Visit to the regional education authority, drone courses at technical colleges

The authority is about to tender for a hexacopter frame kit with its power board and six speed controllers. Students assemble it, fly it, break it and repair it. Motors, propellers, batteries and cameras are already in the colleges' stores. Volume is 1,500 kits a year.

What it must fit:
- 370 mm between the middle motors' axes, and 152 mm propellers.
- Motors with M2 threads on 12 and 16 mm circles; 5 N and 12 A each at full throttle, in short bursts.
- Three-cell pack, 11.1 V, 200 g, 105 x 34 x 24 mm, with a T plug and two 20 mm straps.
- Flight controllers on 30.5 or 45 mm hole squares, with up to 50 mm of electronics stacked there.
- A 32 mm board camera (holes on a 28 mm square) looking ahead, and a 75 g action camera kept from the rotors' vibration. At least 120 mm must stay open between the front propellers.

What they will hold us to:
- Kit mass up to 400 g; flying mass up to 1.1 kg.
- Without propellers, it stows in a box 440 x 350 x 170 mm inside.
- It lands on mown grass, with 35 mm free under everything but its legs.
- It survives a 5 g landing on two legs, with drag along the arm of half the vertical force.
- It flies in dry weather up to 40 °C.
- Students change a broken arm or leg without soldering, and one size of key fits all the frame's screws.
- The tender scores spares: the fewer different parts a college must stock, the better.

The lowest compliant price wins. To bid, we need a works cost of about 80 euros a kit, electronics included. Processes and suppliers are open.

---

**What loads the frame**

In flight each motor pulls up with 5 N. Six give 30 N against a weight of 10.8 N, so thrust is ample and the frame may be plain. Landing is harder: 1.1 kg at 5 g is 54 N, or 27 N on each of two legs, with 13.5 N of drag at the foot. Electrically, six controllers at 12 A and 1 A for the 5 V supply make 73 A in a burst.

I measure x aft from the line between the middle motors, so the nose is at negative x.

**Six discs and an open nose**

A regular hexagon 370 mm across puts the front motors 185 mm apart. That leaves 33 mm between their propellers, right ahead of the cameras. I spread the front pair to 307 mm, which leaves 155 mm open. The rear pair closes up to 159 mm, where the tips pass 7 mm apart. The other neighbours have 10.8 and 14.5 mm.

Folding arms would pack smaller, but the rigid frame measures 313 x 397 mm and already fits the box. Six hinges would add cost and play, so the arms are fixed.

**A power board that is also the centre plate**

A separate centre plate with a wiring harness means another plate and a bundle of soldered leads. Instead the power board, 1.6 mm FR4, is the upper centre plate. The arm roots lie between it and a 1.5 mm lower plate. This saves parts, and the price aim asks for that.

Each controller stands on two soldered pin strips. Seven pins carry plus and six carry minus, at 3 A each, so the weaker side is good for 18 A against the 12 A needed. One way in each strip is left empty and undrilled, so a controller cannot go on turned round.

**One arm for six places**

Spares and price both ask for a single arm. The middle arms are swept, which puts their roots between the front and rear ones. Three M3 screws hold each root. The pair 14 mm apart passes through 3.1 mm holes, so the arm can turn by only 0.1/14, or 0.4 degrees.

Carbon laminate is the strong choice for the arms and plates. It costs several times as much per sheet, and it conducts, directly under a live board. Phenolic laminate insulates and is cheap, so the price aim decides for it in the deck and both camera plates. I allow it 50 MPa, which is too little for the arms and the lower plate. Those are glass-epoxy, like the board: it insulates too, and bears over 300 MPa in bending.

The arm is 4 mm thick. Its most stressed section is the inboard wire opening, 87 mm from the motor, where 11 mm of width remains. Thrust gives 5 x 87 / (11 x 4²/6) = 15 MPa there, which is comfortable. A hard landing with drag gives (27 x 59.5 + 13.5 x 70) / 29.3 = 87 MPa, which phenolic would not bear. Glass-epoxy costs more, but only a compliant bid can win.

Glass-epoxy also makes the arm stiffer. With 20 GPa and a mean width of 22 mm, full thrust lifts the motor by about 0.9 mm, and more with the openings counted. At phenolic's 7 GPa it would be 2.6 mm.

Arms, lower plate, deck and both camera plates are routed from sheet. At 1,500 sets, five blanking tools would have to be paid for, while a router needs none. In return, inside corners are round and slots have round ends.

**Legs that need no screws**

A bolted leg needs a bracket, screws and more holes in the arm. At 6,000 a year a mould is justified, so the leg is a one-piece clip in PA6-GF30. It is an open V whose prongs spring over the arm's edges. Rails 24 mm long lie along the arm's underside and resist tipping. Lugs in a cross slot stop it from sliding.

With the drag toward the hub, the hooks together must hold (13.5 x 68 - 27 x 10) / 10 = 65 N, about 32 N each. Only the front and rear arms have legs.

The leg holds the arm 68 mm up. The pack hangs below the lower plate, so 68 - 1.5 - 24 = 42.5 mm stays free under it.

**Battery against cameras**

Both cameras sit at the nose. On the deck behind them, the pack's middle would lie near x = -20, ahead of the rotors' centre at x = -13, and the craft would be nose-heavy. Under the tail its middle can lie at x = 32 to 44.

One strap passes through the lower plate and the other through the board's tail. The tail is 5.5 mm higher than the lower plate's underside, and two 6 mm foam cushions fill that step.

**Two cameras, two mounts**

The flight camera has an upright plate between board and deck. Tabs, pegs and the squeeze of two rubber dampers hold it, so it has no screws of its own.

The action camera rides on a plate that touches the frame only through four hollow silicone dampers in a 15 mm gap. They are buttoned into both plates, so they need no hardware.

Nylon standoffs of 60 mm carry the deck. The damper flanges take 1.5 mm of that, which still leaves room for the 50 mm stack. The whole frame is 153 mm high.

**Battery leads**

The two 12 AWG leads are soldered in the board at x = -30, ahead of the pack. They pass down through grommets and are tied to the lower plate, so a tug does not reach the joints. The T plug is rated 60 A continuous and 75 A in bursts. The motor supply has no fuse, and the plug is the only isolator.

**Stacking it, and changing an arm**

Lock nuts would need a second tool, so press nuts sit in the lower plate and every frame screw is driven with a 2 mm key. The order is:
1. Controllers, standoffs and cushions onto the board.
2. Nuts and grommets into the lower plate, then arms, board and arm screws.
3. Leads, then legs.
4. Upright plate, deck with dampers, and camera plate.
5. The plug, soldered on last.

The front and middle arms' screws are reached from above, beside the deck. Each rear arm has one screw under the deck and a second whose head the deck's edge partly covers. For those, the camera plate is unbuttoned and the deck comes off.

**Check against the brief**

- Span and propellers: met; 370 mm, smallest tip gap 7 mm.
- Motors: met; the slots take M2 screws on circles from 12 to 19 mm.
- Full throttle: 73 A is within the plug's 75 A burst rating but above its continuous 60 A. Bursts only.
- Pack, straps and flight controllers: met; 37.5 mm between the front strap's slots for the 34 mm pack, slots 22 and 30 mm long for the 20 mm straps, holes on both squares, and at least 58 mm of height for the 50 mm stack.
- Camera fit and forward view: met; holes on the 28 mm square, and 155 mm open against 120 mm. Vibration at the action camera: to be tested.
- Mass: 398 g estimated against 400 g, which leaves only 2 g; to be weighed. The arms and lower plate are 184 g of it, 48 g more than in phenolic. Flying mass: to be weighed with the colleges' equipment.
- Box: met with the action camera taken off; 397 x 313 x 153 mm. Only 17 mm are left above the frame, too little for the camera, so the authority must be asked whether it may come off.
- Ground clearance: 42.5 mm under the pack, less the strap's thickness, against 35 mm; met if the battery leads are strapped up with the pack. Left loose, they hang lower.
- 5 g landing: met by calculation for the arms and lower plate, not yet shown for the legs. The arm reaches 87 MPa with drag and 55 MPa without, and the lower plate an estimated 100 MPa beside the rear arms. Glass-epoxy bears over 300 MPa, so at least 300 / 100 = 3 times the load. Phenolic, at 50 MPa, would limit landings to about 2.5 g. The leg's prongs, and its hooks at 32 N each, must be worked out before release and then drop-tested.
- 40 °C: to be tested. I estimate 147 °C in the hottest transistor at 12 A with 5 m/s of air. The rating does not hold on a still bench, where an overheated controller could burn a student or start a fire. Each controller's firmware therefore cuts its power back as it heats, as is usual in the trade; the thrust this leaves in flight at 40 °C has to be tested. A controller can still be hot enough to burn a finger, so the kit's instructions must tell students to let it cool before they touch it.
- Repair: met, with one key for the frame's screws, if the motor wires are tied on top of the arm. Wires threaded through its openings must be unsoldered.
- Spares: met; one arm and one leg serve every place.
- Works cost: not costed. Glass-epoxy arms and lower plates add to it, so it must be worked out with them. Phenolic laminate for the deck and camera plates, the shared arm, the board as centre plate and the clip-on legs serve it.

One weak spot is the balance. With the action camera on and the pack fully aft, the centre of gravity is still an estimated 12 mm ahead of the rotors' centre, so the front motors work harder. In hover that adds 10.8 x 12 / (2 x 287.5) = 0.2 N to each front motor's 1.8 N, of the 5 N it can give.

design.py (build123d, millimetres) builds the pieces and their assembly, and ends with product, the parts list, where each made piece names the folder of its shop programs. Its other words: bodies: what moves as one, the first standing still; joins: how the copies of a body hold; joints: a tree, each at 0 in the pose drawn; holds_by: the pair that keeps a setting, or hand, or load; flexible: thin and springy; springs: their two ends; cables: drawn only; order: each copy with the way it comes from, and how far; show: about six seconds of the product at work; in_place: wound, tied or threaded where it sits; carries: the load of its use; yearly: how many are made in a year; spec: the ratings, loads, sizes and flows of such a product; turn: leaves its place by turning; tools: tool points with their payload.

FILE: design.py
"""370 mm hexacopter frame kit with power board and six speed controllers. The nose points to -x."""
import math

from build123d import *


# Layers, from the floor up
LEG_DROP = 68
ARM_T = 4
PLATE_T = 1.5
BOARD_T = 1.6
STANDOFF_L = 60
DAMPER_GAP = 15
LOWER_Z = LEG_DROP - PLATE_T
BOARD_Z = LEG_DROP + ARM_T
BOARD_TOP = BOARD_Z + BOARD_T
DECK_Z = BOARD_TOP + STANDOFF_L
DECK_TOP = DECK_Z + PLATE_T
CAMERA_Z = DECK_TOP + DAMPER_GAP

# Motor stations of the right side: x, y and the heading of the arm
SPAN = 370
FRONT = (-163.5, 153.5, 120)
MIDDLE = (0, SPAN / 2, 65)
REAR = (124, 79.5, 20)

# Arm: its origin is the motor's axis, and its root lies toward -x
M3_CLEAR = 3.2
ROOT_X, ROOT_HALF = -109, 12.6  # where the arm leaves the board
NECK_X, NECK_HALF = -18, 9.7
ARM_TAPER = (ROOT_HALF - NECK_HALF) / (NECK_X - ROOT_X)
HEEL_X, HEEL_TIP_X, HEEL_R = -121, -137, 6  # pointed root
PAD_SHOULDER = (-14, 14)
PAD_END, PAD_R = (13.5, 8.5), 10
ARM_CORNER_R = 2
EDGE_BREAK = 0.2  # on the top edge of each routed outline
ARM_SCREWS, ARM_SCREW_HOLE = [(-116, 7), (-116, -7), (-128, 0)], 3.1  # close holes: the three screws clock the arm within 0.4 degrees
SHAFT_HOLE = 4.5
MOTOR_SLOT_W, MOTOR_PATTERN = 2.3, (12, 19)  # for motors with M2 threads in their base (1806 and 2204 on 12 x 16), not for M3
PAD_SLOT_X, PAD_SLOT = -14.5, (10.5, 2.4)
WAY_X = -69.5  # middle of the tie slots and wire ways
TIE_SLOT, TIE_SLOT_Y = (14.5, 2.6), 6.6
WAY_HOLE_X = 23  # from WAY_X to each round hole
WAY_ARC_R, WAY_ARC_W, WAY_ARC_ANGLE = 7, 4.2, 76
WAY_EYE_D, WAY_EYE_X = 6.4, 8.5

# Outline that board and lower plate share; a third number is a corner's radius
HUB_NOSE = [(-150.5, 10, 6), (-142.5, 27, 1.5), (-122, 29, 22)]
HUB_FRONT_SCALLOP = (-73, 60.5, 25)
HUB_REAR_SCALLOP = (-32.5, 36, 27)
HUB_CORNER_R = 1.5
HUB_END_X = 31
BOARD_TAIL = [(HUB_END_X, 15.5, 2), (63, 20.5, 4), (70, 16.5, 4), (72.5, 0, 50)]
HUB_WINDOWS = [(-109.5, 22, 21, 5), (6, 24, 25, 6)]  # x, length, width, corner cut
WINDOW_R = 2
STANDOFFS = [(-125.5, 24.5), (-52.5, 52), (19, 23.5)]

# Power board
CONTROLLER_X, CONTROLLER_PATTERNS = -59, (30.5, 45)  # the two standard flight controller squares
BOARD_SLOT_W = 3
BOARD_SLOTS = [(-144, -124.5, 0), (-76, -42, 22.5), (-61.5, -28.5, 34.5), (-58, -32.5, 46.5), (0, 14.5, 22.5), (38, 68, 5.5)]  # from x, to x, y
TAB_SLOT_AT, TAB_SLOT, TAB_RELIEF_D = (-129.5, 10.5), (9, 1.6), 2.2  # for the flight camera plate's tabs
LEAD_PAD, LEAD_HOLE = (-30, 7), 2.8  # ahead of the battery's seat

# One 20 mm strap goes through the lower plate, a second through the tail's slots.
STRAP_AT, STRAP_SLOT = (2, 20.5), (22, 3.5)
CUSHION_AT, CUSHION, CUSHION_R = (50, 11.5), (24, 7, 6), 2  # foam under the tail, which the strap squeezes level with the lower plate

# Lower plate: it follows the board but for the tail
KEY_HOLE = 7  # reaches the lower screws of the standoffs and of a flight controller
GROMMET_HOLE, GROMMET_BORE, GROMMET_D, GROMMET_FLANGE = 7, 5, 10, 1.5  # one for each battery lead
RELIEF_AT, RELIEF_SLOT = (LEAD_PAD[0], 47, 90), (4.5, 2.2)  # where a cable tie holds the leads, well beside the battery, and their heading
TIE_W, TIE_T, TIE_HEAD = 2.5, 1, (4.7, 5, 3.6)

# Deck
DECK_RIM = [(-143, 9, 20), (-137, 28, 14), (-64, 49.5, 14), (-55, 61, 3), (-44, 57, 3), (-31, 33.5, 27), (0, 33.5, 50), (22, 40, 4), (27.5, 24, 40), (29.5, 0, 120)]
DECK_WINDOWS = [(-110, 26, 26, 6), (-68.5, 20, 22, 4), (-32.5, 28, 22, 4), (5, 23.5, 23.5, 6)]
DECK_SLOT_W = 2.4
DECK_SLOTS = [((-87, 30.5), (-65, 30.5)), ((-56.5, 30.5), (-34, 30.5)), ((-5, 22), (12.5, 22)), ((-71.5, 39.5), (-59, 45.5)), ((-56, 39), (-42.5, 45.5))]
DECK_PATTERN_X, DECK_PATTERN, DECK_PATTERN_HOLE = -41, 45, 2.5

# Camera plate: its origin is the middle of the four dampers
CAMERA_X = -110.5
DAMPER_PITCH = (42, 38)
CAMERA_RIM = [(-19.5, 7, 14), (-28, 15.5, 5), (-27, 26, 6), (-10, 28.5, 1.5), (-8.5, 26.5, 1.5), (8.5, 26.5, 1.5), (10, 28.5, 1.5), (36, 26, 5), (37, 20, 3), (28.5, 10, 16)]
CAMERA_HOLE = 13.5
CAMERA_SLOT, CAMERA_SLOT_PITCH = (14.5, 2.2), (27, 25)

# Flight camera plate: it stands between board and deck, and is drawn flat along +x
UPRIGHT_HALF, UPRIGHT_TOP_HALF = 20, 12
UPRIGHT_SQUEEZE = 0.4  # its shoulders press into the flanges of the two front dampers, which hold it down on the board
LENS_HEIGHT, LENS_HOLE = 23, 21
LENS_PATTERN, M2_CLEAR = 28, 2.2  # the standard 32 mm board camera
TAB_PLAY, TAB_R = 0.1, 0.5
TAB_W = round(TAB_SLOT[0] + math.sqrt(TAB_RELIEF_D**2 - PLATE_T**2) - TAB_PLAY, 1)  # its corners reach the slot's round ends
PEG_W, PEG_Y, PEG_HOLE = 2.6, 6, 3  # two pegs, whose corners fill drilled holes of the deck

# Damper
DAMPER_SEAT = 6.5
DAMPER_NECK_D, DAMPER_GROOVE = 6.9, 1.25  # as moulded: tight in the seat and on the plate
DAMPER_FLANGE_D, DAMPER_FLANGE_T = 10, 1.5
DAMPER_SHOULDER_D, DAMPER_BELLY_D = 9, 12
DAMPER_BORE, DAMPER_WALL = 3.6, 1.5  # hollow belly

# Leg: a spring clip, drawn as moulded and flat along +x, its sole on x = 0
LEG_X, LEG_T = -25.5, 4  # its outboard face on the arm, and its thickness
LEG_HALF, FOOT_HALF, KNEE_X = 13.5, 4, 65
CROTCH, THIGH = (25, 1.2), (56, 8.5)  # the opening between the prongs: height and half width
FOOT_R, KNEE_R, THIGH_R, LEG_CORNER_R, JAW_R = 3, 12, 3, 1, 0.4
HOOK_T, HOOK_REACH, HOOK_LAND = 5.5, 1.4, 0.7  # over the arm's top (tall, for an easy lead-in), over its edge once fitted, and the tip's height
HOOK_SLOPE = 25  # the hook's underside wedges the arm onto the rails; it is steep, for a prong tilts its rail up as it springs out
JAW_GRIP, JAW_TIGHT = 0.7, 0.2  # the arm springs each hook out so far; as moulded, the jaw is so much lower than the arm is thick
HOOK_MOUTH, HOOK_FLARE = 1.6, 1.8  # the lead-in opens so much wider than the arm, over this height
BRACKET_Y, BRACKET_T = 0.8, 7  # each prong reaches under the arm: the bracket's inner face and its depth
RAIL_ROOT, RAIL_TIP = (1.2, 5.5, 3.6), (1.75, 2.5, 2.5)  # a rail on each bracket lies along the arm's underside: inner face, depth and width
RAIL_HEEL, RAIL_R = 8, 1  # its inboard length, and the radius at its roots
LUG_H, LUG_W, LUG_PLAY, LUG_LEAD = 1.5, 1, 0.3, 0.5  # its outboard end has a lug, which stands in the arm's cross slot
LUG_Z = LEG_X - PAD_SLOT_X
LEG_DRAFT = math.degrees(math.atan(ARM_TAPER))
SEAT_DRAFT = 0.6  # of the rails' top; they lie flat on the arm, so the leg leans so much
SEAT_FALL = math.tan(math.radians(SEAT_DRAFT))

# Speed controller: its motor pads lie toward +x
ESC_SIZE, ESC_CORNER_R = (22, 25), 1
ESC_PLACES = [(-109.5, 22.5, 90), (-76.5, 43, 0), (-13, 30.5, 0)]
STRIP_Y, STRIP_PINS, STRIP_PITCH, STRIP_HOLE = 10.9, 8, 2.54, 1
STRIP_KEY = 7  # this pin is left out and its holes are not drilled, so that neither strip nor controller goes on turned round
STRIP_BAR, STRIP_PIN, STRIP_TAIL = 2.54, 0.64, 3
CLIPPED = 2.3  # of the strips' long pins and the capacitor's leads, once soldered in the controller
ESC_Z = BOARD_TOP + STRIP_BAR
MOTOR_PAD_X, MOTOR_PAD_PITCH, MOTOR_PAD_HOLE = 8.9, 3.5, 1.2  # for 20 AWG phase wires
CAP_D, CAP_L, CAP_PITCH, CAP_WIRE, CAP_HOLE = 6.3, 11, 2.5, 0.5, 0.8
CAP_AT, CAP_BEND = (-6.5, 6.2), 2  # its holes, and from them to the can

# Bought fasteners, M3
THREAD_D, THREAD_PITCH = 3, 0.5
HEAD_D, HEAD_H, HEAD_KEY = 5.7, 1.65, 2
ARM_SCREW_L, STANDOFF_SCREW_L = 10, 8  # the arm screws have a locking patch
HEX_AF = 5.5
NUT_D, NUT_H, NUT_HOLE, NUT_SHANK = 5.6, 1.5, 4.2, 1.4  # press nuts in the lower plate, whose knurl cuts into the hole
STANDOFF_THREAD = 8

# Battery lead with its T plug, which lies on the floor behind the tail
LEAD_D, LEAD_BEND_R = 4, 14  # 12 AWG (3.3 mm2) in silicone
PLUG_AT, PLUG_HEADING = (115, 31), 88
PLUG_BODY, BLADE, BLADE_Y = (8, 13.5, 7.5), (8, 4, 1.4), 3.3
GRIP_GROOVES, GRIP_PITCH, GRIP_R = 3, 2, 0.5
TAB_L, SLEEVE_D, SLEEVE_L = 4, 5.8, 7
RED_SLACK = [([-33, 68, 44], [0, 0, -1]), ([-15, 52, 14], [0.7, -0.8, -0.7]), ([28, 20, LEAD_D / 2], [1, -0.45, 0]), ([68, 10, LEAD_D / 2], [1, -0.25, 0]),
             ([92, 3, LEAD_D / 2], [1, 0, 0])]  # points of the hanging lead, and its heading there
BLACK_SLACK = [([-25, 68, 45], [0.3, 0, -1]), ([0, 62, 16], [1, -0.3, -0.7]), ([40, 46, LEAD_D / 2], [1, -0.7, 0]), ([58, 13, 1.6 * LEAD_D], [0.3, -1, 0]),
               ([84, -12, LEAD_D / 2], [1, 0, 0]), ([105, -3, LEAD_D / 2], [1, 1, 0])]

UP = (Align.CENTER, Align.CENTER, Align.MIN)


def both_sides(rows):
    """The right side's (x, y) or (x, y, heading), then the left side's."""
    return [*rows, *[(x, *[-v for v in rest]) for x, *rest in rows if rest[0]]]


def at(spot, z):
    x, y, *heading = spot
    return Location((x, y, z), *heading)


def on_arm(station, along, across):
    x, y, heading = station
    c, s = math.cos(math.radians(heading)), math.sin(math.radians(heading))
    return x + along * c - across * s, y + along * s + across * c


def arm_half(x):
    return NECK_HALF + (NECK_X - x) * ARM_TAPER


def rounded_outline(half):
    """A face that is symmetric about x, from the corners (x, y, radius) of its +y half."""
    corners = [*half, *[(x, -y, r) for x, y, r in reversed(half) if y]][::-1]
    with BuildSketch(mode=Mode.PRIVATE) as outline:
        Polygon(*[corner[:2] for corner in corners], align=None)
        for x, y, r in corners:
            fillet(outline.vertices().sort_by_distance((x, y, 0))[0], r)
    return outline.sketch


def window(x, length, width, cut):
    x0, x1, y = x - length / 2, x + length / 2, width / 2
    return rounded_outline([(*corner, WINDOW_R) for corner in ((x0, y - cut), (x0 + cut, y), (x1 - cut, y), (x1, y - cut))])


def hub_outline(tail):
    front, middle, rear = ([(*on_arm(station, ROOT_X, side * ROOT_HALF), HUB_CORNER_R) for side in (1, -1)] for station in (FRONT, MIDDLE, REAR))
    return rounded_outline([*HUB_NOSE, *front, HUB_FRONT_SCALLOP, *middle, HUB_REAR_SCALLOP, rear[0], *tail])


STATIONS = both_sides([FRONT, MIDDLE, REAR])
LEG_STATIONS = both_sides([FRONT, REAR])
ARM_SCREW_SPOTS = [on_arm(station, *screw) for station in STATIONS for screw in ARM_SCREWS]
STANDOFF_SPOTS = both_sides(STANDOFFS)
DAMPER_SPOTS = both_sides([(CAMERA_X + way * DAMPER_PITCH[0] / 2, DAMPER_PITCH[1] / 2) for way in (-1, 1)])
CONTROLLER_SPOTS = both_sides([(CONTROLLER_X + way * side / 2, side / 2) for side in CONTROLLER_PATTERNS for way in (-1, 1)])
LEAD_SPOTS = both_sides([LEAD_PAD])
ESC_SPOTS = both_sides(ESC_PLACES)
STRIP_PIN_SPOTS = [((k - (STRIP_PINS + 1) / 2) * STRIP_PITCH, 0) for k in range(1, STRIP_PINS + 1) if k != STRIP_KEY]
STRIP_SPOTS = [(*on_arm(esc, 0, y), esc[2]) for esc in ESC_SPOTS for y in (STRIP_Y, -STRIP_Y)]


def make_arm():
    with BuildPart() as arm:
        with BuildSketch():
            add(rounded_outline([(HEEL_TIP_X, 0, HEEL_R), (HEEL_X, arm_half(HEEL_X), HEEL_R), (NECK_X, NECK_HALF, ARM_CORNER_R), (*PAD_SHOULDER, ARM_CORNER_R), (*PAD_END, PAD_R)]))
            Circle(SHAFT_HOLE / 2, mode=Mode.SUBTRACT)
            with PolarLocations(sum(MOTOR_PATTERN) / 4, 4, start_angle=45):
                SlotCenterToCenter((MOTOR_PATTERN[1] - MOTOR_PATTERN[0]) / 2, MOTOR_SLOT_W, mode=Mode.SUBTRACT)
            with Locations((PAD_SLOT_X, 0)):
                SlotOverall(*PAD_SLOT, rotation=90, mode=Mode.SUBTRACT)
            with Locations((WAY_X, TIE_SLOT_Y), (WAY_X, -TIE_SLOT_Y)):
                SlotOverall(*TIE_SLOT, mode=Mode.SUBTRACT)
            with Locations(*ARM_SCREWS):
                Circle(ARM_SCREW_HOLE / 2, mode=Mode.SUBTRACT)
            with Locations(Location((WAY_X - WAY_HOLE_X, 0)), Location((WAY_X + WAY_HOLE_X, 0), 180)):
                Circle(M3_CLEAR / 2, mode=Mode.SUBTRACT)
                add(wire_way(), mode=Mode.SUBTRACT)
        extrude(amount=ARM_T)
    return arm.part


def wire_way():
    """Three lobes, for a motor's three wires, curved about the hole beside them."""
    with BuildLine(mode=Mode.PRIVATE) as path:
        CenterArc((0, 0), WAY_ARC_R, -WAY_ARC_ANGLE / 2, WAY_ARC_ANGLE)
    with BuildSketch(mode=Mode.PRIVATE) as way:
        SlotArc(path.edge(), WAY_ARC_W)
        with Locations((WAY_EYE_X, 0)):
            Circle(WAY_EYE_D / 2)
    return way.sketch


def make_lower_plate():
    with BuildPart() as plate:
        with BuildSketch():
            add(hub_outline([(*BOARD_TAIL[0][:2], HEEL_R)]))
            for sizes in HUB_WINDOWS:
                add(window(*sizes), mode=Mode.SUBTRACT)
            with Locations(*ARM_SCREW_SPOTS):
                Circle(NUT_HOLE / 2, mode=Mode.SUBTRACT)
            with Locations(*STANDOFF_SPOTS, *CONTROLLER_SPOTS):
                Circle(KEY_HOLE / 2, mode=Mode.SUBTRACT)
            with Locations(*both_sides([STRAP_AT])):
                SlotOverall(*STRAP_SLOT, mode=Mode.SUBTRACT)
            with Locations(*LEAD_SPOTS):
                Circle(GROMMET_HOLE / 2, mode=Mode.SUBTRACT)
            with Locations(at(RELIEF_AT, 0)), GridLocations(0, 2 * LEAD_D + TIE_T, 1, 2):
                SlotOverall(*RELIEF_SLOT, mode=Mode.SUBTRACT)
        extrude(amount=PLATE_T)
    return plate.part


def make_deck():
    with BuildPart() as deck:
        with BuildSketch():
            add(rounded_outline(DECK_RIM))
            for sizes in DECK_WINDOWS:
                add(window(*sizes), mode=Mode.SUBTRACT)
            for (x0, y0), (x1, y1) in DECK_SLOTS:
                for side in (1, -1):
                    SlotCenterPoint(((x0 + x1) / 2, side * (y0 + y1) / 2), (x1, side * y1), DECK_SLOT_W, mode=Mode.SUBTRACT)
            with Locations(*STANDOFF_SPOTS):
                Circle(M3_CLEAR / 2, mode=Mode.SUBTRACT)
            with Locations(*both_sides([(TAB_SLOT_AT[0], PEG_Y)])):
                Circle(PEG_HOLE / 2, mode=Mode.SUBTRACT)
            with Locations(*DAMPER_SPOTS):
                Circle(DAMPER_SEAT / 2, mode=Mode.SUBTRACT)
            with Locations((DECK_PATTERN_X, 0)), GridLocations(DECK_PATTERN, DECK_PATTERN, 2, 2):
                Circle(DECK_PATTERN_HOLE / 2, mode=Mode.SUBTRACT)
        extrude(amount=PLATE_T)
    return deck.part


def make_camera_plate():
    with BuildPart() as plate:
        with BuildSketch():
            add(rounded_outline(CAMERA_RIM))
            Circle(CAMERA_HOLE / 2, mode=Mode.SUBTRACT)
            with GridLocations(*DAMPER_PITCH, 2, 2):
                Circle(DAMPER_SEAT / 2, mode=Mode.SUBTRACT)
            with GridLocations(*CAMERA_SLOT_PITCH, 2, 2):
                SlotOverall(*CAMERA_SLOT, rotation=90, mode=Mode.SUBTRACT)
        extrude(amount=PLATE_T)
    return plate.part


def make_flight_camera_plate():
    shoulder = STANDOFF_L - DAMPER_FLANGE_T + UPRIGHT_SQUEEZE
    with BuildPart() as plate:
        with BuildSketch():
            add(rounded_outline([(0, UPRIGHT_HALF, 1), (shoulder, UPRIGHT_HALF, 1), (shoulder, UPRIGHT_TOP_HALF + 2, 2), (STANDOFF_L, UPRIGHT_TOP_HALF, 1)]))
            for x, y, reach, width in ((0, TAB_SLOT_AT[1], BOARD_T, TAB_W), (STANDOFF_L, PEG_Y, PLATE_T, PEG_W)):
                with Locations((x, y), (x, -y)):
                    RectangleRounded(2 * reach, width, TAB_R)
                    with GridLocations(0, width + TAB_RELIEF_D, 1, 2):  # the cutter runs out beside each root
                        Circle(TAB_RELIEF_D / 2, mode=Mode.SUBTRACT)
            with Locations((LENS_HEIGHT, 0)):
                Circle(LENS_HOLE / 2, mode=Mode.SUBTRACT)
                with GridLocations(LENS_PATTERN, LENS_PATTERN, 2, 2):
                    Circle(M2_CLEAR / 2, mode=Mode.SUBTRACT)
        extrude(amount=PLATE_T)
    return plate.part


def power_board_shape():
    """The routed outline, windows and slots."""
    with BuildSketch(mode=Mode.PRIVATE) as shape:
        add(hub_outline(BOARD_TAIL))
        for sizes in HUB_WINDOWS:
            add(window(*sizes), mode=Mode.SUBTRACT)
        for x0, x1, y in BOARD_SLOTS:
            with Locations(*both_sides([((x0 + x1) / 2, y)])):
                SlotOverall(x1 - x0, BOARD_SLOT_W, mode=Mode.SUBTRACT)
        with Locations(*both_sides([TAB_SLOT_AT])):
            Rectangle(*TAB_SLOT, rotation=90, mode=Mode.SUBTRACT)
            with GridLocations(0, TAB_SLOT[0], 1, 2):
                Circle(TAB_RELIEF_D / 2, mode=Mode.SUBTRACT)
    return shape.sketch


def make_power_board():
    with BuildPart() as board:
        with BuildSketch():
            add(power_board_shape())
            with Locations(*ARM_SCREW_SPOTS, *STANDOFF_SPOTS, *CONTROLLER_SPOTS):
                Circle(M3_CLEAR / 2, mode=Mode.SUBTRACT)
            with Locations(*[at(spot, 0) for spot in STRIP_SPOTS]), Locations(*STRIP_PIN_SPOTS):
                Circle(STRIP_HOLE / 2, mode=Mode.SUBTRACT)
            with Locations(*LEAD_SPOTS):
                Circle(LEAD_HOLE / 2, mode=Mode.SUBTRACT)
        extrude(amount=BOARD_T)
    return board.part


def make_speed_controller():
    with BuildPart() as board:
        with BuildSketch():
            RectangleRounded(*ESC_SIZE, ESC_CORNER_R)
            with GridLocations(0, 2 * STRIP_Y, 1, 2), Locations(*STRIP_PIN_SPOTS):
                Circle(STRIP_HOLE / 2, mode=Mode.SUBTRACT)
            with Locations(CAP_AT), GridLocations(0, CAP_PITCH, 1, 2):
                Circle(CAP_HOLE / 2, mode=Mode.SUBTRACT)
            with Locations((MOTOR_PAD_X, 0)), GridLocations(0, MOTOR_PAD_PITCH, 1, 3):
                Circle(MOTOR_PAD_HOLE / 2, mode=Mode.SUBTRACT)
        extrude(amount=BOARD_T)
    return board.part


def on_seat(z, y=0):
    """A plane across the leg's rails, its origin on their top."""
    return Plane((LEG_DROP - z * SEAT_FALL, y, z))


def make_leg():
    """z = 0 is the parting face, which looks toward the motor. The draft is the arm's taper."""
    edge, top, slope = arm_half(LEG_X), BOARD_Z + HOOK_T, math.tan(math.radians(HOOK_SLOPE))
    back, tip, bearing = edge + JAW_R, edge - HOOK_REACH - JAW_GRIP, edge - EDGE_BREAK - JAW_TIGHT / slope
    land, filled = BOARD_Z + (bearing - tip) * slope + HOOK_LAND, LEG_DROP + ARM_T / 2
    bracket, rail_side, lug_t = LEG_DROP - BRACKET_T, RAIL_ROOT[0] + RAIL_ROOT[2], PAD_SLOT[1] - LUG_PLAY
    with BuildPart() as leg:
        with BuildSketch():
            add(rounded_outline([(0, FOOT_HALF, FOOT_R), (KNEE_X, LEG_HALF, KNEE_R), (top, LEG_HALF, LEG_CORNER_R), (top, edge + HOOK_MOUTH, LEG_CORNER_R),
                                 (top - HOOK_FLARE, edge - JAW_GRIP / 2, THIGH_R), (land, tip, LEG_CORNER_R), (filled, tip, JAW_R), (filled, BRACKET_Y, JAW_R),
                                 (bracket, BRACKET_Y, JAW_R), (bracket, rail_side, THIGH_R), (*THIGH, THIGH_R), (*CROTCH, LEG_CORNER_R)]))
        extrude(amount=LEG_T)
        draft(leg.faces().filter_by(Axis.Z, reverse=True), Plane.XY, LEG_DRAFT)
        with BuildSketch() as jaw:  # it follows the arm's taper
            Polygon((LEG_DROP, -BRACKET_Y), (BOARD_Z + (bearing + BRACKET_Y) * slope, -BRACKET_Y), (BOARD_Z - (back - bearing) * slope, back), (LEG_DROP, back), align=None)
            fillet(jaw.vertices().sort_by(Axis.Y)[-2:], JAW_R)
        extrude(amount=2 * LEG_T, dir=(-SEAT_FALL, ARM_TAPER, 1), mode=Mode.SUBTRACT)
        for root, end in ((0, LUG_Z + lug_t / 2), (LEG_T, LEG_T + RAIL_HEEL)):  # the rail, outboard and inboard
            for z, (y, *size) in ((root, RAIL_ROOT), (end, RAIL_TIP)):
                with BuildSketch(on_seat(z, y)):
                    Rectangle(*size, align=(Align.MAX, Align.MIN))
            loft()
            around = leg.edges().filter_by_position(Axis.Z, root - 0.01, root + 0.01).filter_by_position(Axis.X, bracket + RAIL_R, LEG_DROP - RAIL_R)
            fillet(around.filter_by_position(Axis.Y, rail_side / 2, rail_side + RAIL_R), RAIL_R)
        with BuildSketch(on_seat(LUG_Z + lug_t / 2, RAIL_TIP[0])):
            Rectangle(*RAIL_TIP[1:], align=(Align.MAX, Align.MIN))
            Rectangle(LUG_H, LUG_W, align=Align.MIN)
        extrude(amount=lug_t, dir=(SEAT_FALL, 0, -1))
        chamfer(leg.edges(Select.LAST).filter_by(Axis.Y).sort_by(Axis.X)[-2:], LUG_LEAD)
        split(bisect_by=Plane.XZ, keep=Keep.BOTTOM)
        mirror(about=Plane.XZ)
    return leg.part


def make_battery_cushion():
    with BuildPart() as cushion:
        with BuildSketch():
            RectangleRounded(*CUSHION[:2], CUSHION_R)
        extrude(amount=CUSHION[2])
    return cushion.part


def make_damper():
    """z = 0 lies midway between the two plates."""
    shoulder = DAMPER_GAP / 2
    neck, end = shoulder + DAMPER_GROOVE, shoulder + DAMPER_GROOVE + DAMPER_FLANGE_T
    with BuildPart() as damper:
        with BuildSketch(Plane.XZ) as section:
            with BuildLine():
                ThreePointArc((DAMPER_SHOULDER_D / 2, -shoulder), (DAMPER_BELLY_D / 2, 0), (DAMPER_SHOULDER_D / 2, shoulder))
                ThreePointArc((DAMPER_BORE / 2, DAMPER_WALL - shoulder), (DAMPER_BELLY_D / 2 - DAMPER_WALL, 0), (DAMPER_BORE / 2, shoulder - DAMPER_WALL))
                for way in (1, -1):
                    Polyline(*[(d / 2, way * z) for d, z in ((DAMPER_SHOULDER_D, shoulder), (DAMPER_NECK_D, shoulder), (DAMPER_NECK_D, neck), (DAMPER_FLANGE_D, neck),
                                                             (DAMPER_FLANGE_D, end), (DAMPER_BORE, end), (DAMPER_BORE, shoulder - DAMPER_WALL))])
            make_face()
            fillet([v for v in section.vertices() if abs(abs(v.Y) - end) < 1e-6 and v.X > DAMPER_NECK_D / 2], DAMPER_FLANGE_T / 2)
        revolve(axis=Axis.Z)
    return damper.part


def button_screw(length):
    rim, crown = 0.25, 1.3
    with BuildPart() as screw:
        with BuildSketch(Plane.XZ):
            with BuildLine():
                Polyline((crown, HEAD_H), (0, HEAD_H), (0, -length), (THREAD_D / 2, -length), (THREAD_D / 2, 0), (HEAD_D / 2, 0), (HEAD_D / 2, rim))
                RadiusArc((HEAD_D / 2, rim), (crown, HEAD_H), -THREAD_D)
            make_face()
        revolve(axis=Axis.Z)
        chamfer(screw.edges().sort_by(Axis.Z)[0], 0.35)
        with BuildSketch(Plane.XY.offset(HEAD_H)):
            RegularPolygon(HEAD_KEY / 2, 6, major_radius=False)
        extrude(amount=-1.1, mode=Mode.SUBTRACT)
    return screw.part


def make_arm_screw():
    return button_screw(ARM_SCREW_L)


def make_standoff_screw():
    return button_screw(STANDOFF_SCREW_L)


def make_press_nut():
    """The plate lies over z = 0."""
    with BuildPart() as nut:
        Cylinder(NUT_HOLE / 2, NUT_SHANK, align=UP)
        with Locations((0, 0, -NUT_H)):
            Cylinder(NUT_D / 2, NUT_H, align=UP)
        chamfer([nut.edges().sort_by(Axis.Z)[k] for k in (0, -1)], 0.3)
        Hole(THREAD_D / 2)
    return nut.part


def make_standoff():
    with BuildPart() as standoff:
        Cylinder(0.59 * HEX_AF, STANDOFF_L, align=UP)
        chamfer(standoff.edges().filter_by(GeomType.CIRCLE), 0.4)
        with BuildSketch():
            RegularPolygon(HEX_AF / 2, 6, major_radius=False, rotation=30)
        extrude(amount=STANDOFF_L, mode=Mode.INTERSECT)
        with Locations((0, 0, 0), (0, 0, STANDOFF_L - STANDOFF_THREAD)):
            Cylinder(THREAD_D / 2, STANDOFF_THREAD, align=UP, mode=Mode.SUBTRACT)
    return standoff.part


def make_strip_pins():
    with BuildPart() as pins:
        with Locations((0, 0, -STRIP_TAIL)), Locations(*STRIP_PIN_SPOTS):
            Box(STRIP_PIN, STRIP_PIN, STRIP_TAIL + STRIP_BAR + CLIPPED, align=UP)
    return pins.part


def make_strip_bar():
    with BuildPart() as bar:
        with BuildSketch():
            Rectangle(STRIP_PINS * STRIP_PITCH, STRIP_BAR)
            with GridLocations(STRIP_PITCH, STRIP_BAR, STRIP_PINS - 1, 2):
                Rectangle(STRIP_PITCH / 4, STRIP_PITCH / 4, rotation=45, mode=Mode.SUBTRACT)
            with GridLocations(STRIP_PITCH, 0, STRIP_PINS, 1):
                Rectangle(STRIP_PIN, STRIP_PIN, mode=Mode.SUBTRACT)
        extrude(amount=STRIP_BAR)
    return bar.part


def make_capacitor():
    """Lying along +x on the board, z = 0, with its leads bent down into the holes."""
    r = CAP_D / 2
    with BuildPart() as capacitor:
        with Locations(Location((CAP_BEND, 0, r), (0, 90, 0))):
            Cylinder(r, CAP_L, align=UP)
        fillet(capacitor.edges().filter_by(GeomType.CIRCLE), CAP_WIRE)
        for y in (CAP_PITCH / 2, -CAP_PITCH / 2):
            with BuildLine() as lead:
                FilletPolyline((0, y, -CLIPPED), (0, y, r), (CAP_BEND, y, r), radius=CAP_BEND / 2)
            with BuildSketch(Plane.XY.offset(-CLIPPED)), Locations((0, y)):
                Circle(CAP_WIRE / 2)
            sweep(path=lead.line)
    return capacitor.part


def make_plug_blades():
    """Two blades set as a T; their solder tabs point to -x."""
    length, wide, thick = BLADE
    with BuildPart() as blades:
        for y, turn in ((BLADE_Y, 90), (-BLADE_Y, 0)):
            with BuildSketch(Plane.YZ.offset(-TAB_L)), Locations((y, PLUG_BODY[2] / 2)):
                RectangleRounded(wide, thick, thick / 4, rotation=turn)
            extrude(amount=TAB_L + PLUG_BODY[0] + length)
    return blades.part


def make_plug_body():
    with BuildPart() as body:
        with BuildSketch(Plane.YZ), Locations((0, PLUG_BODY[2] / 2)):
            RectangleRounded(*PLUG_BODY[1:], 1)
        extrude(amount=PLUG_BODY[0])
        with Locations((PLUG_BODY[0] / 2, 0, 0)), GridLocations(GRIP_PITCH, PLUG_BODY[1], GRIP_GROOVES, 2):  # finger grooves, in the narrow and the broad faces
            Cylinder(GRIP_R, PLUG_BODY[2], align=UP, mode=Mode.SUBTRACT)
        with BuildSketch(Plane.XZ), Locations((PLUG_BODY[0] / 2, PLUG_BODY[2] / 2)), GridLocations(GRIP_PITCH, PLUG_BODY[2], GRIP_GROOVES, 2):
            Circle(GRIP_R)
        extrude(amount=PLUG_BODY[1], both=True, mode=Mode.SUBTRACT)
        add(make_plug_blades(), mode=Mode.SUBTRACT)
    return body.part


def make_sleeve():
    """Heat-shrink over a tab and the end of its wire."""
    with BuildPart() as sleeve:
        with BuildSketch(Plane.YZ):
            Circle(SLEEVE_D / 2)
        with BuildSketch(Plane.YZ.offset(-SLEEVE_L)):
            Circle(LEAD_D / 2 + 0.4)
        loft()
        with BuildSketch(Plane.YZ):
            RectangleRounded(*BLADE[1:], BLADE[2] / 4)
        extrude(amount=-TAB_L, mode=Mode.SUBTRACT)
        with BuildSketch(Plane.YZ.offset(-TAB_L)):
            Circle(LEAD_D / 2)
        extrude(amount=-SLEEVE_L, mode=Mode.SUBTRACT)
    return sleeve.part


def make_grommet():
    """The plate lies under z = 0."""
    with BuildPart() as grommet:
        with Locations((0, 0, GROMMET_FLANGE / 2), (0, 0, -PLATE_T - GROMMET_FLANGE / 2)):
            Cylinder(GROMMET_D / 2, GROMMET_FLANGE)
        fillet(grommet.edges(), 0.4 * GROMMET_FLANGE)
        with Locations((0, 0, -PLATE_T)):
            Cylinder(GROMMET_HOLE / 2, PLATE_T, align=UP)
        Hole(GROMMET_BORE / 2)
        fillet(grommet.edges().filter_by(GeomType.CIRCLE).filter_by(lambda edge: abs(edge.radius - GROMMET_BORE / 2) < 0.01), 0.2 * GROMMET_FLANGE)
    return grommet.part


def make_cable_tie():
    """Closed round the plate's web and the two leads under it, its tail cut off. z = 0 is the plate's underside."""
    wide, high = 2 * LEAD_D, LEAD_D + PLATE_T
    with BuildPart() as tie:
        with BuildSketch(Plane.YZ), Locations((0, PLATE_T - high / 2)):
            RectangleRounded(wide + 2 * TIE_T, high + 2 * TIE_T, 1.5 * TIE_T)
            RectangleRounded(wide, high, TIE_T / 2, mode=Mode.SUBTRACT)
        extrude(amount=TIE_W / 2, both=True)
        with Locations((0, 0, -LEAD_D - TIE_HEAD[2])):
            Box(*TIE_HEAD, align=UP)
        fillet(tie.faces().sort_by(Axis.Z)[0].edges(), TIE_T / 2)
    return tie.part


if __name__ == "__main__":
    arm, leg, damper, esc, capacitor = make_arm(), make_leg(), make_damper(), make_speed_controller(), make_capacitor()
    arm_screw, nut, standoff, standoff_screw = make_arm_screw(), make_press_nut(), make_standoff(), make_standoff_screw()
    strip_bar, strip_pins, sleeve, grommet, cushion = make_strip_bar(), make_strip_pins(), make_sleeve(), make_grommet(), make_battery_cushion()
    flip, upright, plug = Rot(180, 0, 0), Rot(0, -90, 0), Location((*PLUG_AT, 0), PLUG_HEADING)
    assembly = Compound(children=[
        Pos(0, 0, BOARD_Z) * make_power_board(),  # Power board-1
        Pos(0, 0, LOWER_Z) * make_lower_plate(),  # Lower plate-1
        *[at(station, LEG_DROP) * arm for station in STATIONS],  # Arm
        *[at(spot, BOARD_TOP) * arm_screw for spot in ARM_SCREW_SPOTS],  # Arm screw
        *[at(spot, LOWER_Z) * nut for spot in ARM_SCREW_SPOTS],  # Press nut
        *[at(station, LEG_DROP) * Pos(LEG_X, 0, 0) * Rot(0, SEAT_DRAFT, 0) * upright * Pos(-LEG_DROP, 0, 0) * leg for station in LEG_STATIONS],  # Leg
        *[at(spot, BOARD_TOP) * strip_bar for spot in STRIP_SPOTS],  # Pin strip bar
        *[at(spot, BOARD_TOP) * strip_pins for spot in STRIP_SPOTS],  # Pin strip pins
        *[at(spot, ESC_Z) * esc for spot in ESC_SPOTS],  # Speed controller
        *[at(spot, ESC_Z + BOARD_T) * Pos(*CAP_AT) * capacitor for spot in ESC_SPOTS],  # Capacitor
        *[at(spot, BOARD_TOP) * standoff for spot in STANDOFF_SPOTS],  # Standoff
        *[at(spot, BOARD_Z) * flip * standoff_screw for spot in STANDOFF_SPOTS],  # Standoff screw
        Pos(TAB_SLOT_AT[0] + PLATE_T / 2, 0, BOARD_TOP) * upright * make_flight_camera_plate(),  # Flight camera plate-1
        Pos(0, 0, DECK_Z) * make_deck(),  # Deck-1
        *[at(spot, DECK_TOP) * standoff_screw for spot in STANDOFF_SPOTS],  # Standoff screw
        *[at(spot, DECK_TOP + DAMPER_GAP / 2) * damper for spot in DAMPER_SPOTS],  # Damper
        Pos(CAMERA_X, 0, CAMERA_Z) * make_camera_plate(),  # Camera plate-1
        *[at(spot, LEG_DROP) * grommet for spot in LEAD_SPOTS],  # Grommet
        *[at(spot, BOARD_Z) * flip * cushion for spot in both_sides([CUSHION_AT])],  # Battery cushion
        at(RELIEF_AT, LOWER_Z) * make_cable_tie(),  # Cable tie-1
        plug * make_plug_body(),  # Battery plug body-1
        plug * make_plug_blades(),  # Battery plug blades-1
        plug * Location((0, BLADE_Y, PLUG_BODY[2] / 2), (90, 0, 0)) * sleeve,  # Red sleeve-1
        plug * Pos(0, -BLADE_Y, PLUG_BODY[2] / 2) * sleeve,  # Black sleeve-1
    ])


def copies(name, count, first=1):
    return [f"{name}-{k}" for k in range(first, first + count)]


def lead(side, finish, slack):
    """From its pad, down through its grommet, in a loop out to the tie on the right, down to the floor and into its sleeve."""
    x, y, plug = LEAD_PAD[0], side * LEAD_PAD[1], (*PLUG_AT, PLUG_HEADING)
    way = [math.cos(math.radians(PLUG_HEADING)), math.sin(math.radians(PLUG_HEADING)), 0]
    free, down, right = LOWER_Z - GROMMET_FLANGE, [0, 0, -1], [0, 1, 0]
    low = [x + side * LEAD_D * 2 / 3, y + LEAD_BEND_R, free - LEAD_BEND_R]
    tied = [[*on_arm(RELIEF_AT, along, -side * LEAD_D / 2), LOWER_Z - LEAD_D / 2] for along in (-TIE_W / 2, TIE_W / 2)]
    rise = 2 * math.atan2(tied[0][2] - low[2], tied[0][1] - low[1])
    points = [([x, y, BOARD_Z], down), ([x, y, free], down), (low, right), ([(a + b) / 2 for a, b in zip(low, tied[0])], [0, math.cos(rise), math.sin(rise)]),
              *[(point, right) for point in tied], *slack,
              ([*on_arm(plug, -SLEEVE_L, -side * BLADE_Y), PLUG_BODY[2] / 2], way), ([*on_arm(plug, -TAB_L, -side * BLADE_Y), PLUG_BODY[2] / 2], way)]
    return {"d": LEAD_D, "finish": finish, "through": [["frame", *point] for point in points]}


ABOVE, BELOW = [0, 0, 1], [0, 0, -1]
PHENOLIC = {"material": "phenolic laminate", "finish": "#4a4c52 plastic"}
GLASS_EPOXY = {"material": "FR4", "finish": "#4a4c52 plastic"}  # for what a hard landing bends
STRIP = "pin strip, 8 ways at 2.54 mm, keyed (way 7 empty), 3 A a pin, 3 mm tails, long ends clipped after soldering"
PLUG = "T plug, male, 2 poles, 60 A continuous, 75 A in bursts"
DAMPERS = copies("Damper", 4)
product = {
    "name": "370 mm hexacopter frame with power board and speed controllers",
    "yearly": 1500,
    "pieces": {
        "Arm": {"folder": "arm", **GLASS_EPOXY},
        "Lower plate": {"folder": "lower_plate", **GLASS_EPOXY},
        "Deck": {"folder": "deck", **PHENOLIC},
        "Camera plate": {"folder": "camera_plate", **PHENOLIC},
        "Flight camera plate": {"folder": "flight_camera_plate", **PHENOLIC},
        "Leg": {"folder": "leg", "material": "PA6-GF30", "finish": "black plastic"},
        "Damper": {"folder": "damper", "material": "silicone", "finish": "#c4c4c8 plastic"},
        "Battery cushion": {"folder": "battery_cushion", "material": "foam", "finish": "black rubber"},
        "Power board": {"folder": "power_board", "material": "FR4", "finish": "black plastic"},
        "Speed controller": {"folder": "speed_controller", "material": "FR4", "finish": "black plastic"},
        "Arm screw": {"bought": f"ISO7380 M3x{ARM_SCREW_L}", "finish": "blackened steel"},
        "Press nut": {"bought": f"broaching press nut M3 for laminate, knurled shank, {NUT_HOLE} hole, {PLATE_T} sheet", "material": "steel", "finish": "zinc steel", "grams": 0.27,
                      "threads": [{"male": False, "d": THREAD_D, "pitch": THREAD_PITCH, "from": [0, 0, NUT_SHANK], "to": [0, 0, -NUT_H]}]},
        "Standoff screw": {"bought": f"ISO7380 M3x{STANDOFF_SCREW_L}", "finish": "stainless steel"},
        "Standoff": {"bought": f"hexagon standoff M3 x {STANDOFF_L}, female-female, 5.5 across flats, nylon", "material": "PA6", "finish": "#f2efdf plastic", "grams": 1.7,
                     "threads": [{"male": False, "d": THREAD_D, "pitch": THREAD_PITCH, "from": [0, 0, a], "to": [0, 0, b]} for a, b in ((0, STANDOFF_THREAD), (STANDOFF_L, STANDOFF_L - STANDOFF_THREAD))]},
        "Pin strip bar": {"bought": STRIP, "material": "PA6-GF30", "finish": "black plastic", "grams": 0.16},
        "Pin strip pins": {"bought": STRIP, "material": "brass", "finish": "gold", "grams": 0.19},
        "Capacitor": {"bought": "electrolytic capacitor 220 uF 16 V, low ESR, 6.3 x 11, leads bent", "material": "aluminium", "finish": "#262b52 plastic", "grams": 0.5},
        "Grommet": {"bought": "rubber grommet for a 7 mm hole, 7 x 5, 1.5 mm panel", "material": "rubber", "finish": "black rubber", "grams": 0.25},
        "Cable tie": {"bought": "cable tie 2.5 x 100, nylon, 80 N", "material": "pa66", "finish": "black plastic", "grams": 0.15, "flexible": True},
        "Battery plug body": {"bought": PLUG, "material": "PA6", "finish": "#d8344a plastic", "grams": 0.7},
        "Battery plug blades": {"bought": PLUG, "material": "brass", "finish": "gold", "grams": 1.8},
        "Red sleeve": {"bought": "heat-shrink sleeve 6 x 7, red", "material": "rubber", "finish": "#d8344a plastic", "grams": 0.05},
        "Black sleeve": {"bought": "heat-shrink sleeve 6 x 7, black", "material": "rubber", "finish": "black rubber", "grams": 0.05},
    },
    "bodies": {"frame": ["Power board-1"], "camera mount": ["Camera plate-1"]},
    "joins": [
        *[[f"Leg-{k + 1}", f"Arm-{STATIONS.index(station) + 1}", "snap"] for k, station in enumerate(LEG_STATIONS)],
        *[[nut, "Lower plate-1", "press"] for nut in copies("Press nut", 18)],
        *[[cushion, "Power board-1", "glue"] for cushion in copies("Battery cushion", 2)],  # self-adhesive
        *[[pins, "Power board-1", "solder"] for pins in copies("Pin strip pins", 12)],
        *[[pins, f"Speed controller-{k // 2 + 1}", "solder"] for k, pins in enumerate(copies("Pin strip pins", 12))],
        *[[*pair, "solder"] for pair in zip(copies("Capacitor", 6), copies("Speed controller", 6))],
        *[[damper, "Deck-1", "snap"] for damper in DAMPERS],  # each is buttoned into the camera plate in the same way
        *[[grommet, "Lower plate-1", "snap"] for grommet in copies("Grommet", 2)],
        ["Cable tie-1", "Lower plate-1", "tie"],
        *[[sleeve, "Battery plug blades-1", "press"] for sleeve in ("Red sleeve-1", "Black sleeve-1")],  # shrunk on by heat
    ],
    "joints": [{"name": "camera", "type": "turn-slide", "on": "frame", "moves": "camera mount", "at": [CAMERA_X, 0, CAMERA_Z], "axis": ABOVE, "about": [0, 1, 0],
                "range": {"slide": [-2, 2], "turn": [-4, 4]}, "holds_by": ["Damper-1", "Camera plate-1"]}],
    "springs": [{"copy": damper, "from": ["frame", [*spot, DECK_TOP]], "to": ["camera mount", [*spot, CAMERA_Z]]} for damper, spot in zip(DAMPERS, DAMPER_SPOTS)],
    # VBAT: three lithium cells, 11.1 V (12.6 V full), 12 A in hover and 73 A in a burst of full throttle; T plug (75 A in bursts),
    #   red and black 12 AWG leads (200 C silicone), the power board's planes.
    #   Each of the six 12 A speed controllers takes it through its two keyed pin strips (7 pins plus, 6 minus, 3 A each), and gives three phases to its motor pads.
    #   The kit comes without motors: the buyer's phase wires run from those pads along the arms.
    # +5V: the power board's step-down regulator behind a 1.5 A fuse; power lamp, and 1 A to the buyer's flight controller through the keyed socket.
    # Throttle: six pulse lines, from that socket through the pin strips. Each controller makes its own 5 V from VBAT.
    # As is usual in such craft, the motors' supply has no fuse; each controller senses the pack, for its firmware's low-voltage cut-off,
    #   and its own heat, for its firmware to cut the power back.
    # There are no brakes, encoders, fans or stop button: the controllers stop when the pulses do, and the T plug isolates.
    "cables": [lead(-1, "#d8344a plastic", RED_SLACK), lead(1, "black rubber", BLACK_SLACK)],
    # The frame is stacked upward on a jig, whose pins take the lower plate's key holes and the arms' motor holes.
    # The leads are pushed up through the grommets and soldered from above before the deck goes on, and to the plug last
    "order": [
        *[{"group": f"controller {k}", "steps": [{"put": [f"Speed controller-{k}"]}, {"put": [f"Capacitor-{k}"], "from": ABOVE, "travel": 10}]} for k in range(1, 7)],  # soldered and clipped
        {"group": "board", "steps": [
            {"put": ["Power board-1"]},
            *[{"put": list(pair), "from": ABOVE, "travel": 10} for pair in zip(copies("Pin strip bar", 12), copies("Pin strip pins", 12))],
            *[{"put": [f"@controller {k}"], "from": ABOVE, "travel": 15} for k in range(1, 7)],
            {"put": copies("Standoff", 6), "from": ABOVE, "travel": 20},
            {"put": copies("Standoff screw", 6), "from": BELOW, "travel": 15},
            {"put": copies("Battery cushion", 2), "from": BELOW, "travel": 10}]},
        {"group": "deck", "steps": [{"put": ["Deck-1"]}, {"put": DAMPERS, "from": ABOVE, "travel": 10}]},
        {"put": ["Lower plate-1"]},
        {"put": copies("Press nut", 18), "from": BELOW, "travel": 10},
        {"put": copies("Grommet", 2), "from": BELOW, "travel": 10},
        {"put": copies("Arm", 6), "from": ABOVE, "travel": 15},
        {"put": ["@board"], "from": ABOVE, "travel": 20},
        {"put": copies("Arm screw", 18), "from": ABOVE, "travel": 80},
        {"put": ["Cable tie-1"], "in_place": "tied"},
        {"put": copies("Leg", 4), "from": BELOW, "travel": 15},
        {"put": ["Flight camera plate-1"], "from": ABOVE, "travel": 20},
        {"put": ["@deck"], "from": ABOVE, "travel": 20},
        {"put": copies("Standoff screw", 6, 7), "from": ABOVE, "travel": 30},
        {"put": ["Camera plate-1"], "from": ABOVE, "travel": 10},
        {"put": ["Battery plug body-1", "Battery plug blades-1"], "from": ABOVE, "travel": 20},
        {"put": ["Red sleeve-1", "Black sleeve-1"], "from": [-math.cos(math.radians(PLUG_HEADING)), -math.sin(math.radians(PLUG_HEADING)), 0], "travel": 10},
    ],
    "show": [{"move": {"camera.slide": -2}, "seconds": 1}, {"move": {"camera.slide": 2}, "seconds": 1}, {"move": {"camera.slide": 0, "camera.turn": 4}, "seconds": 1}, {"move": {"camera.turn": -4}, "seconds": 1.5}, {"move": {"camera.turn": 0}, "seconds": 1.5}],
    "tools": [{"on": "Camera plate-1", "at": [CAMERA_X, 0, CAMERA_Z + PLATE_T], "payload_kg": 0.075}],
    "carries": [{"on": ["Lower plate-1", "Power board-1"], "newtons": 2}],  # the battery
    "spec": {"grams": 398,
             "volts": 11.1,
             "mates": [["Power board-1", f"holes {side}"] for side in CONTROLLER_PATTERNS] + [["Flight camera plate-1", f"holes {LENS_PATTERN}"]],
             "loads": [{"on": f"Arm-{k + 1}", "newtons": 5, "way": ABOVE, "at": [x, y, BOARD_Z]} for k, (x, y, _) in enumerate((FRONT, MIDDLE, REAR))]  # a rotor's full thrust
             + [{"on": "Leg-1", "newtons": 27, "way": ABOVE, "at": [*on_arm(FRONT, LEG_X - LEG_T / 2, 0), 0]},  # 1.1 kg landing at 5 g on two legs
                {"on": "Leg-2", "newtons": 30, "way": [*on_arm((0, 0, REAR[2]), 0.5, 0), 1], "at": [*on_arm(REAR, LEG_X - LEG_T / 2, 0), 0]},  # the same with drift
                {"on": "Power board-1", "newtons": 10, "way": BELOW, "at": [CUSHION_AT[0], 0, BOARD_TOP]}]},  # the battery on its rear strap, in that landing
}
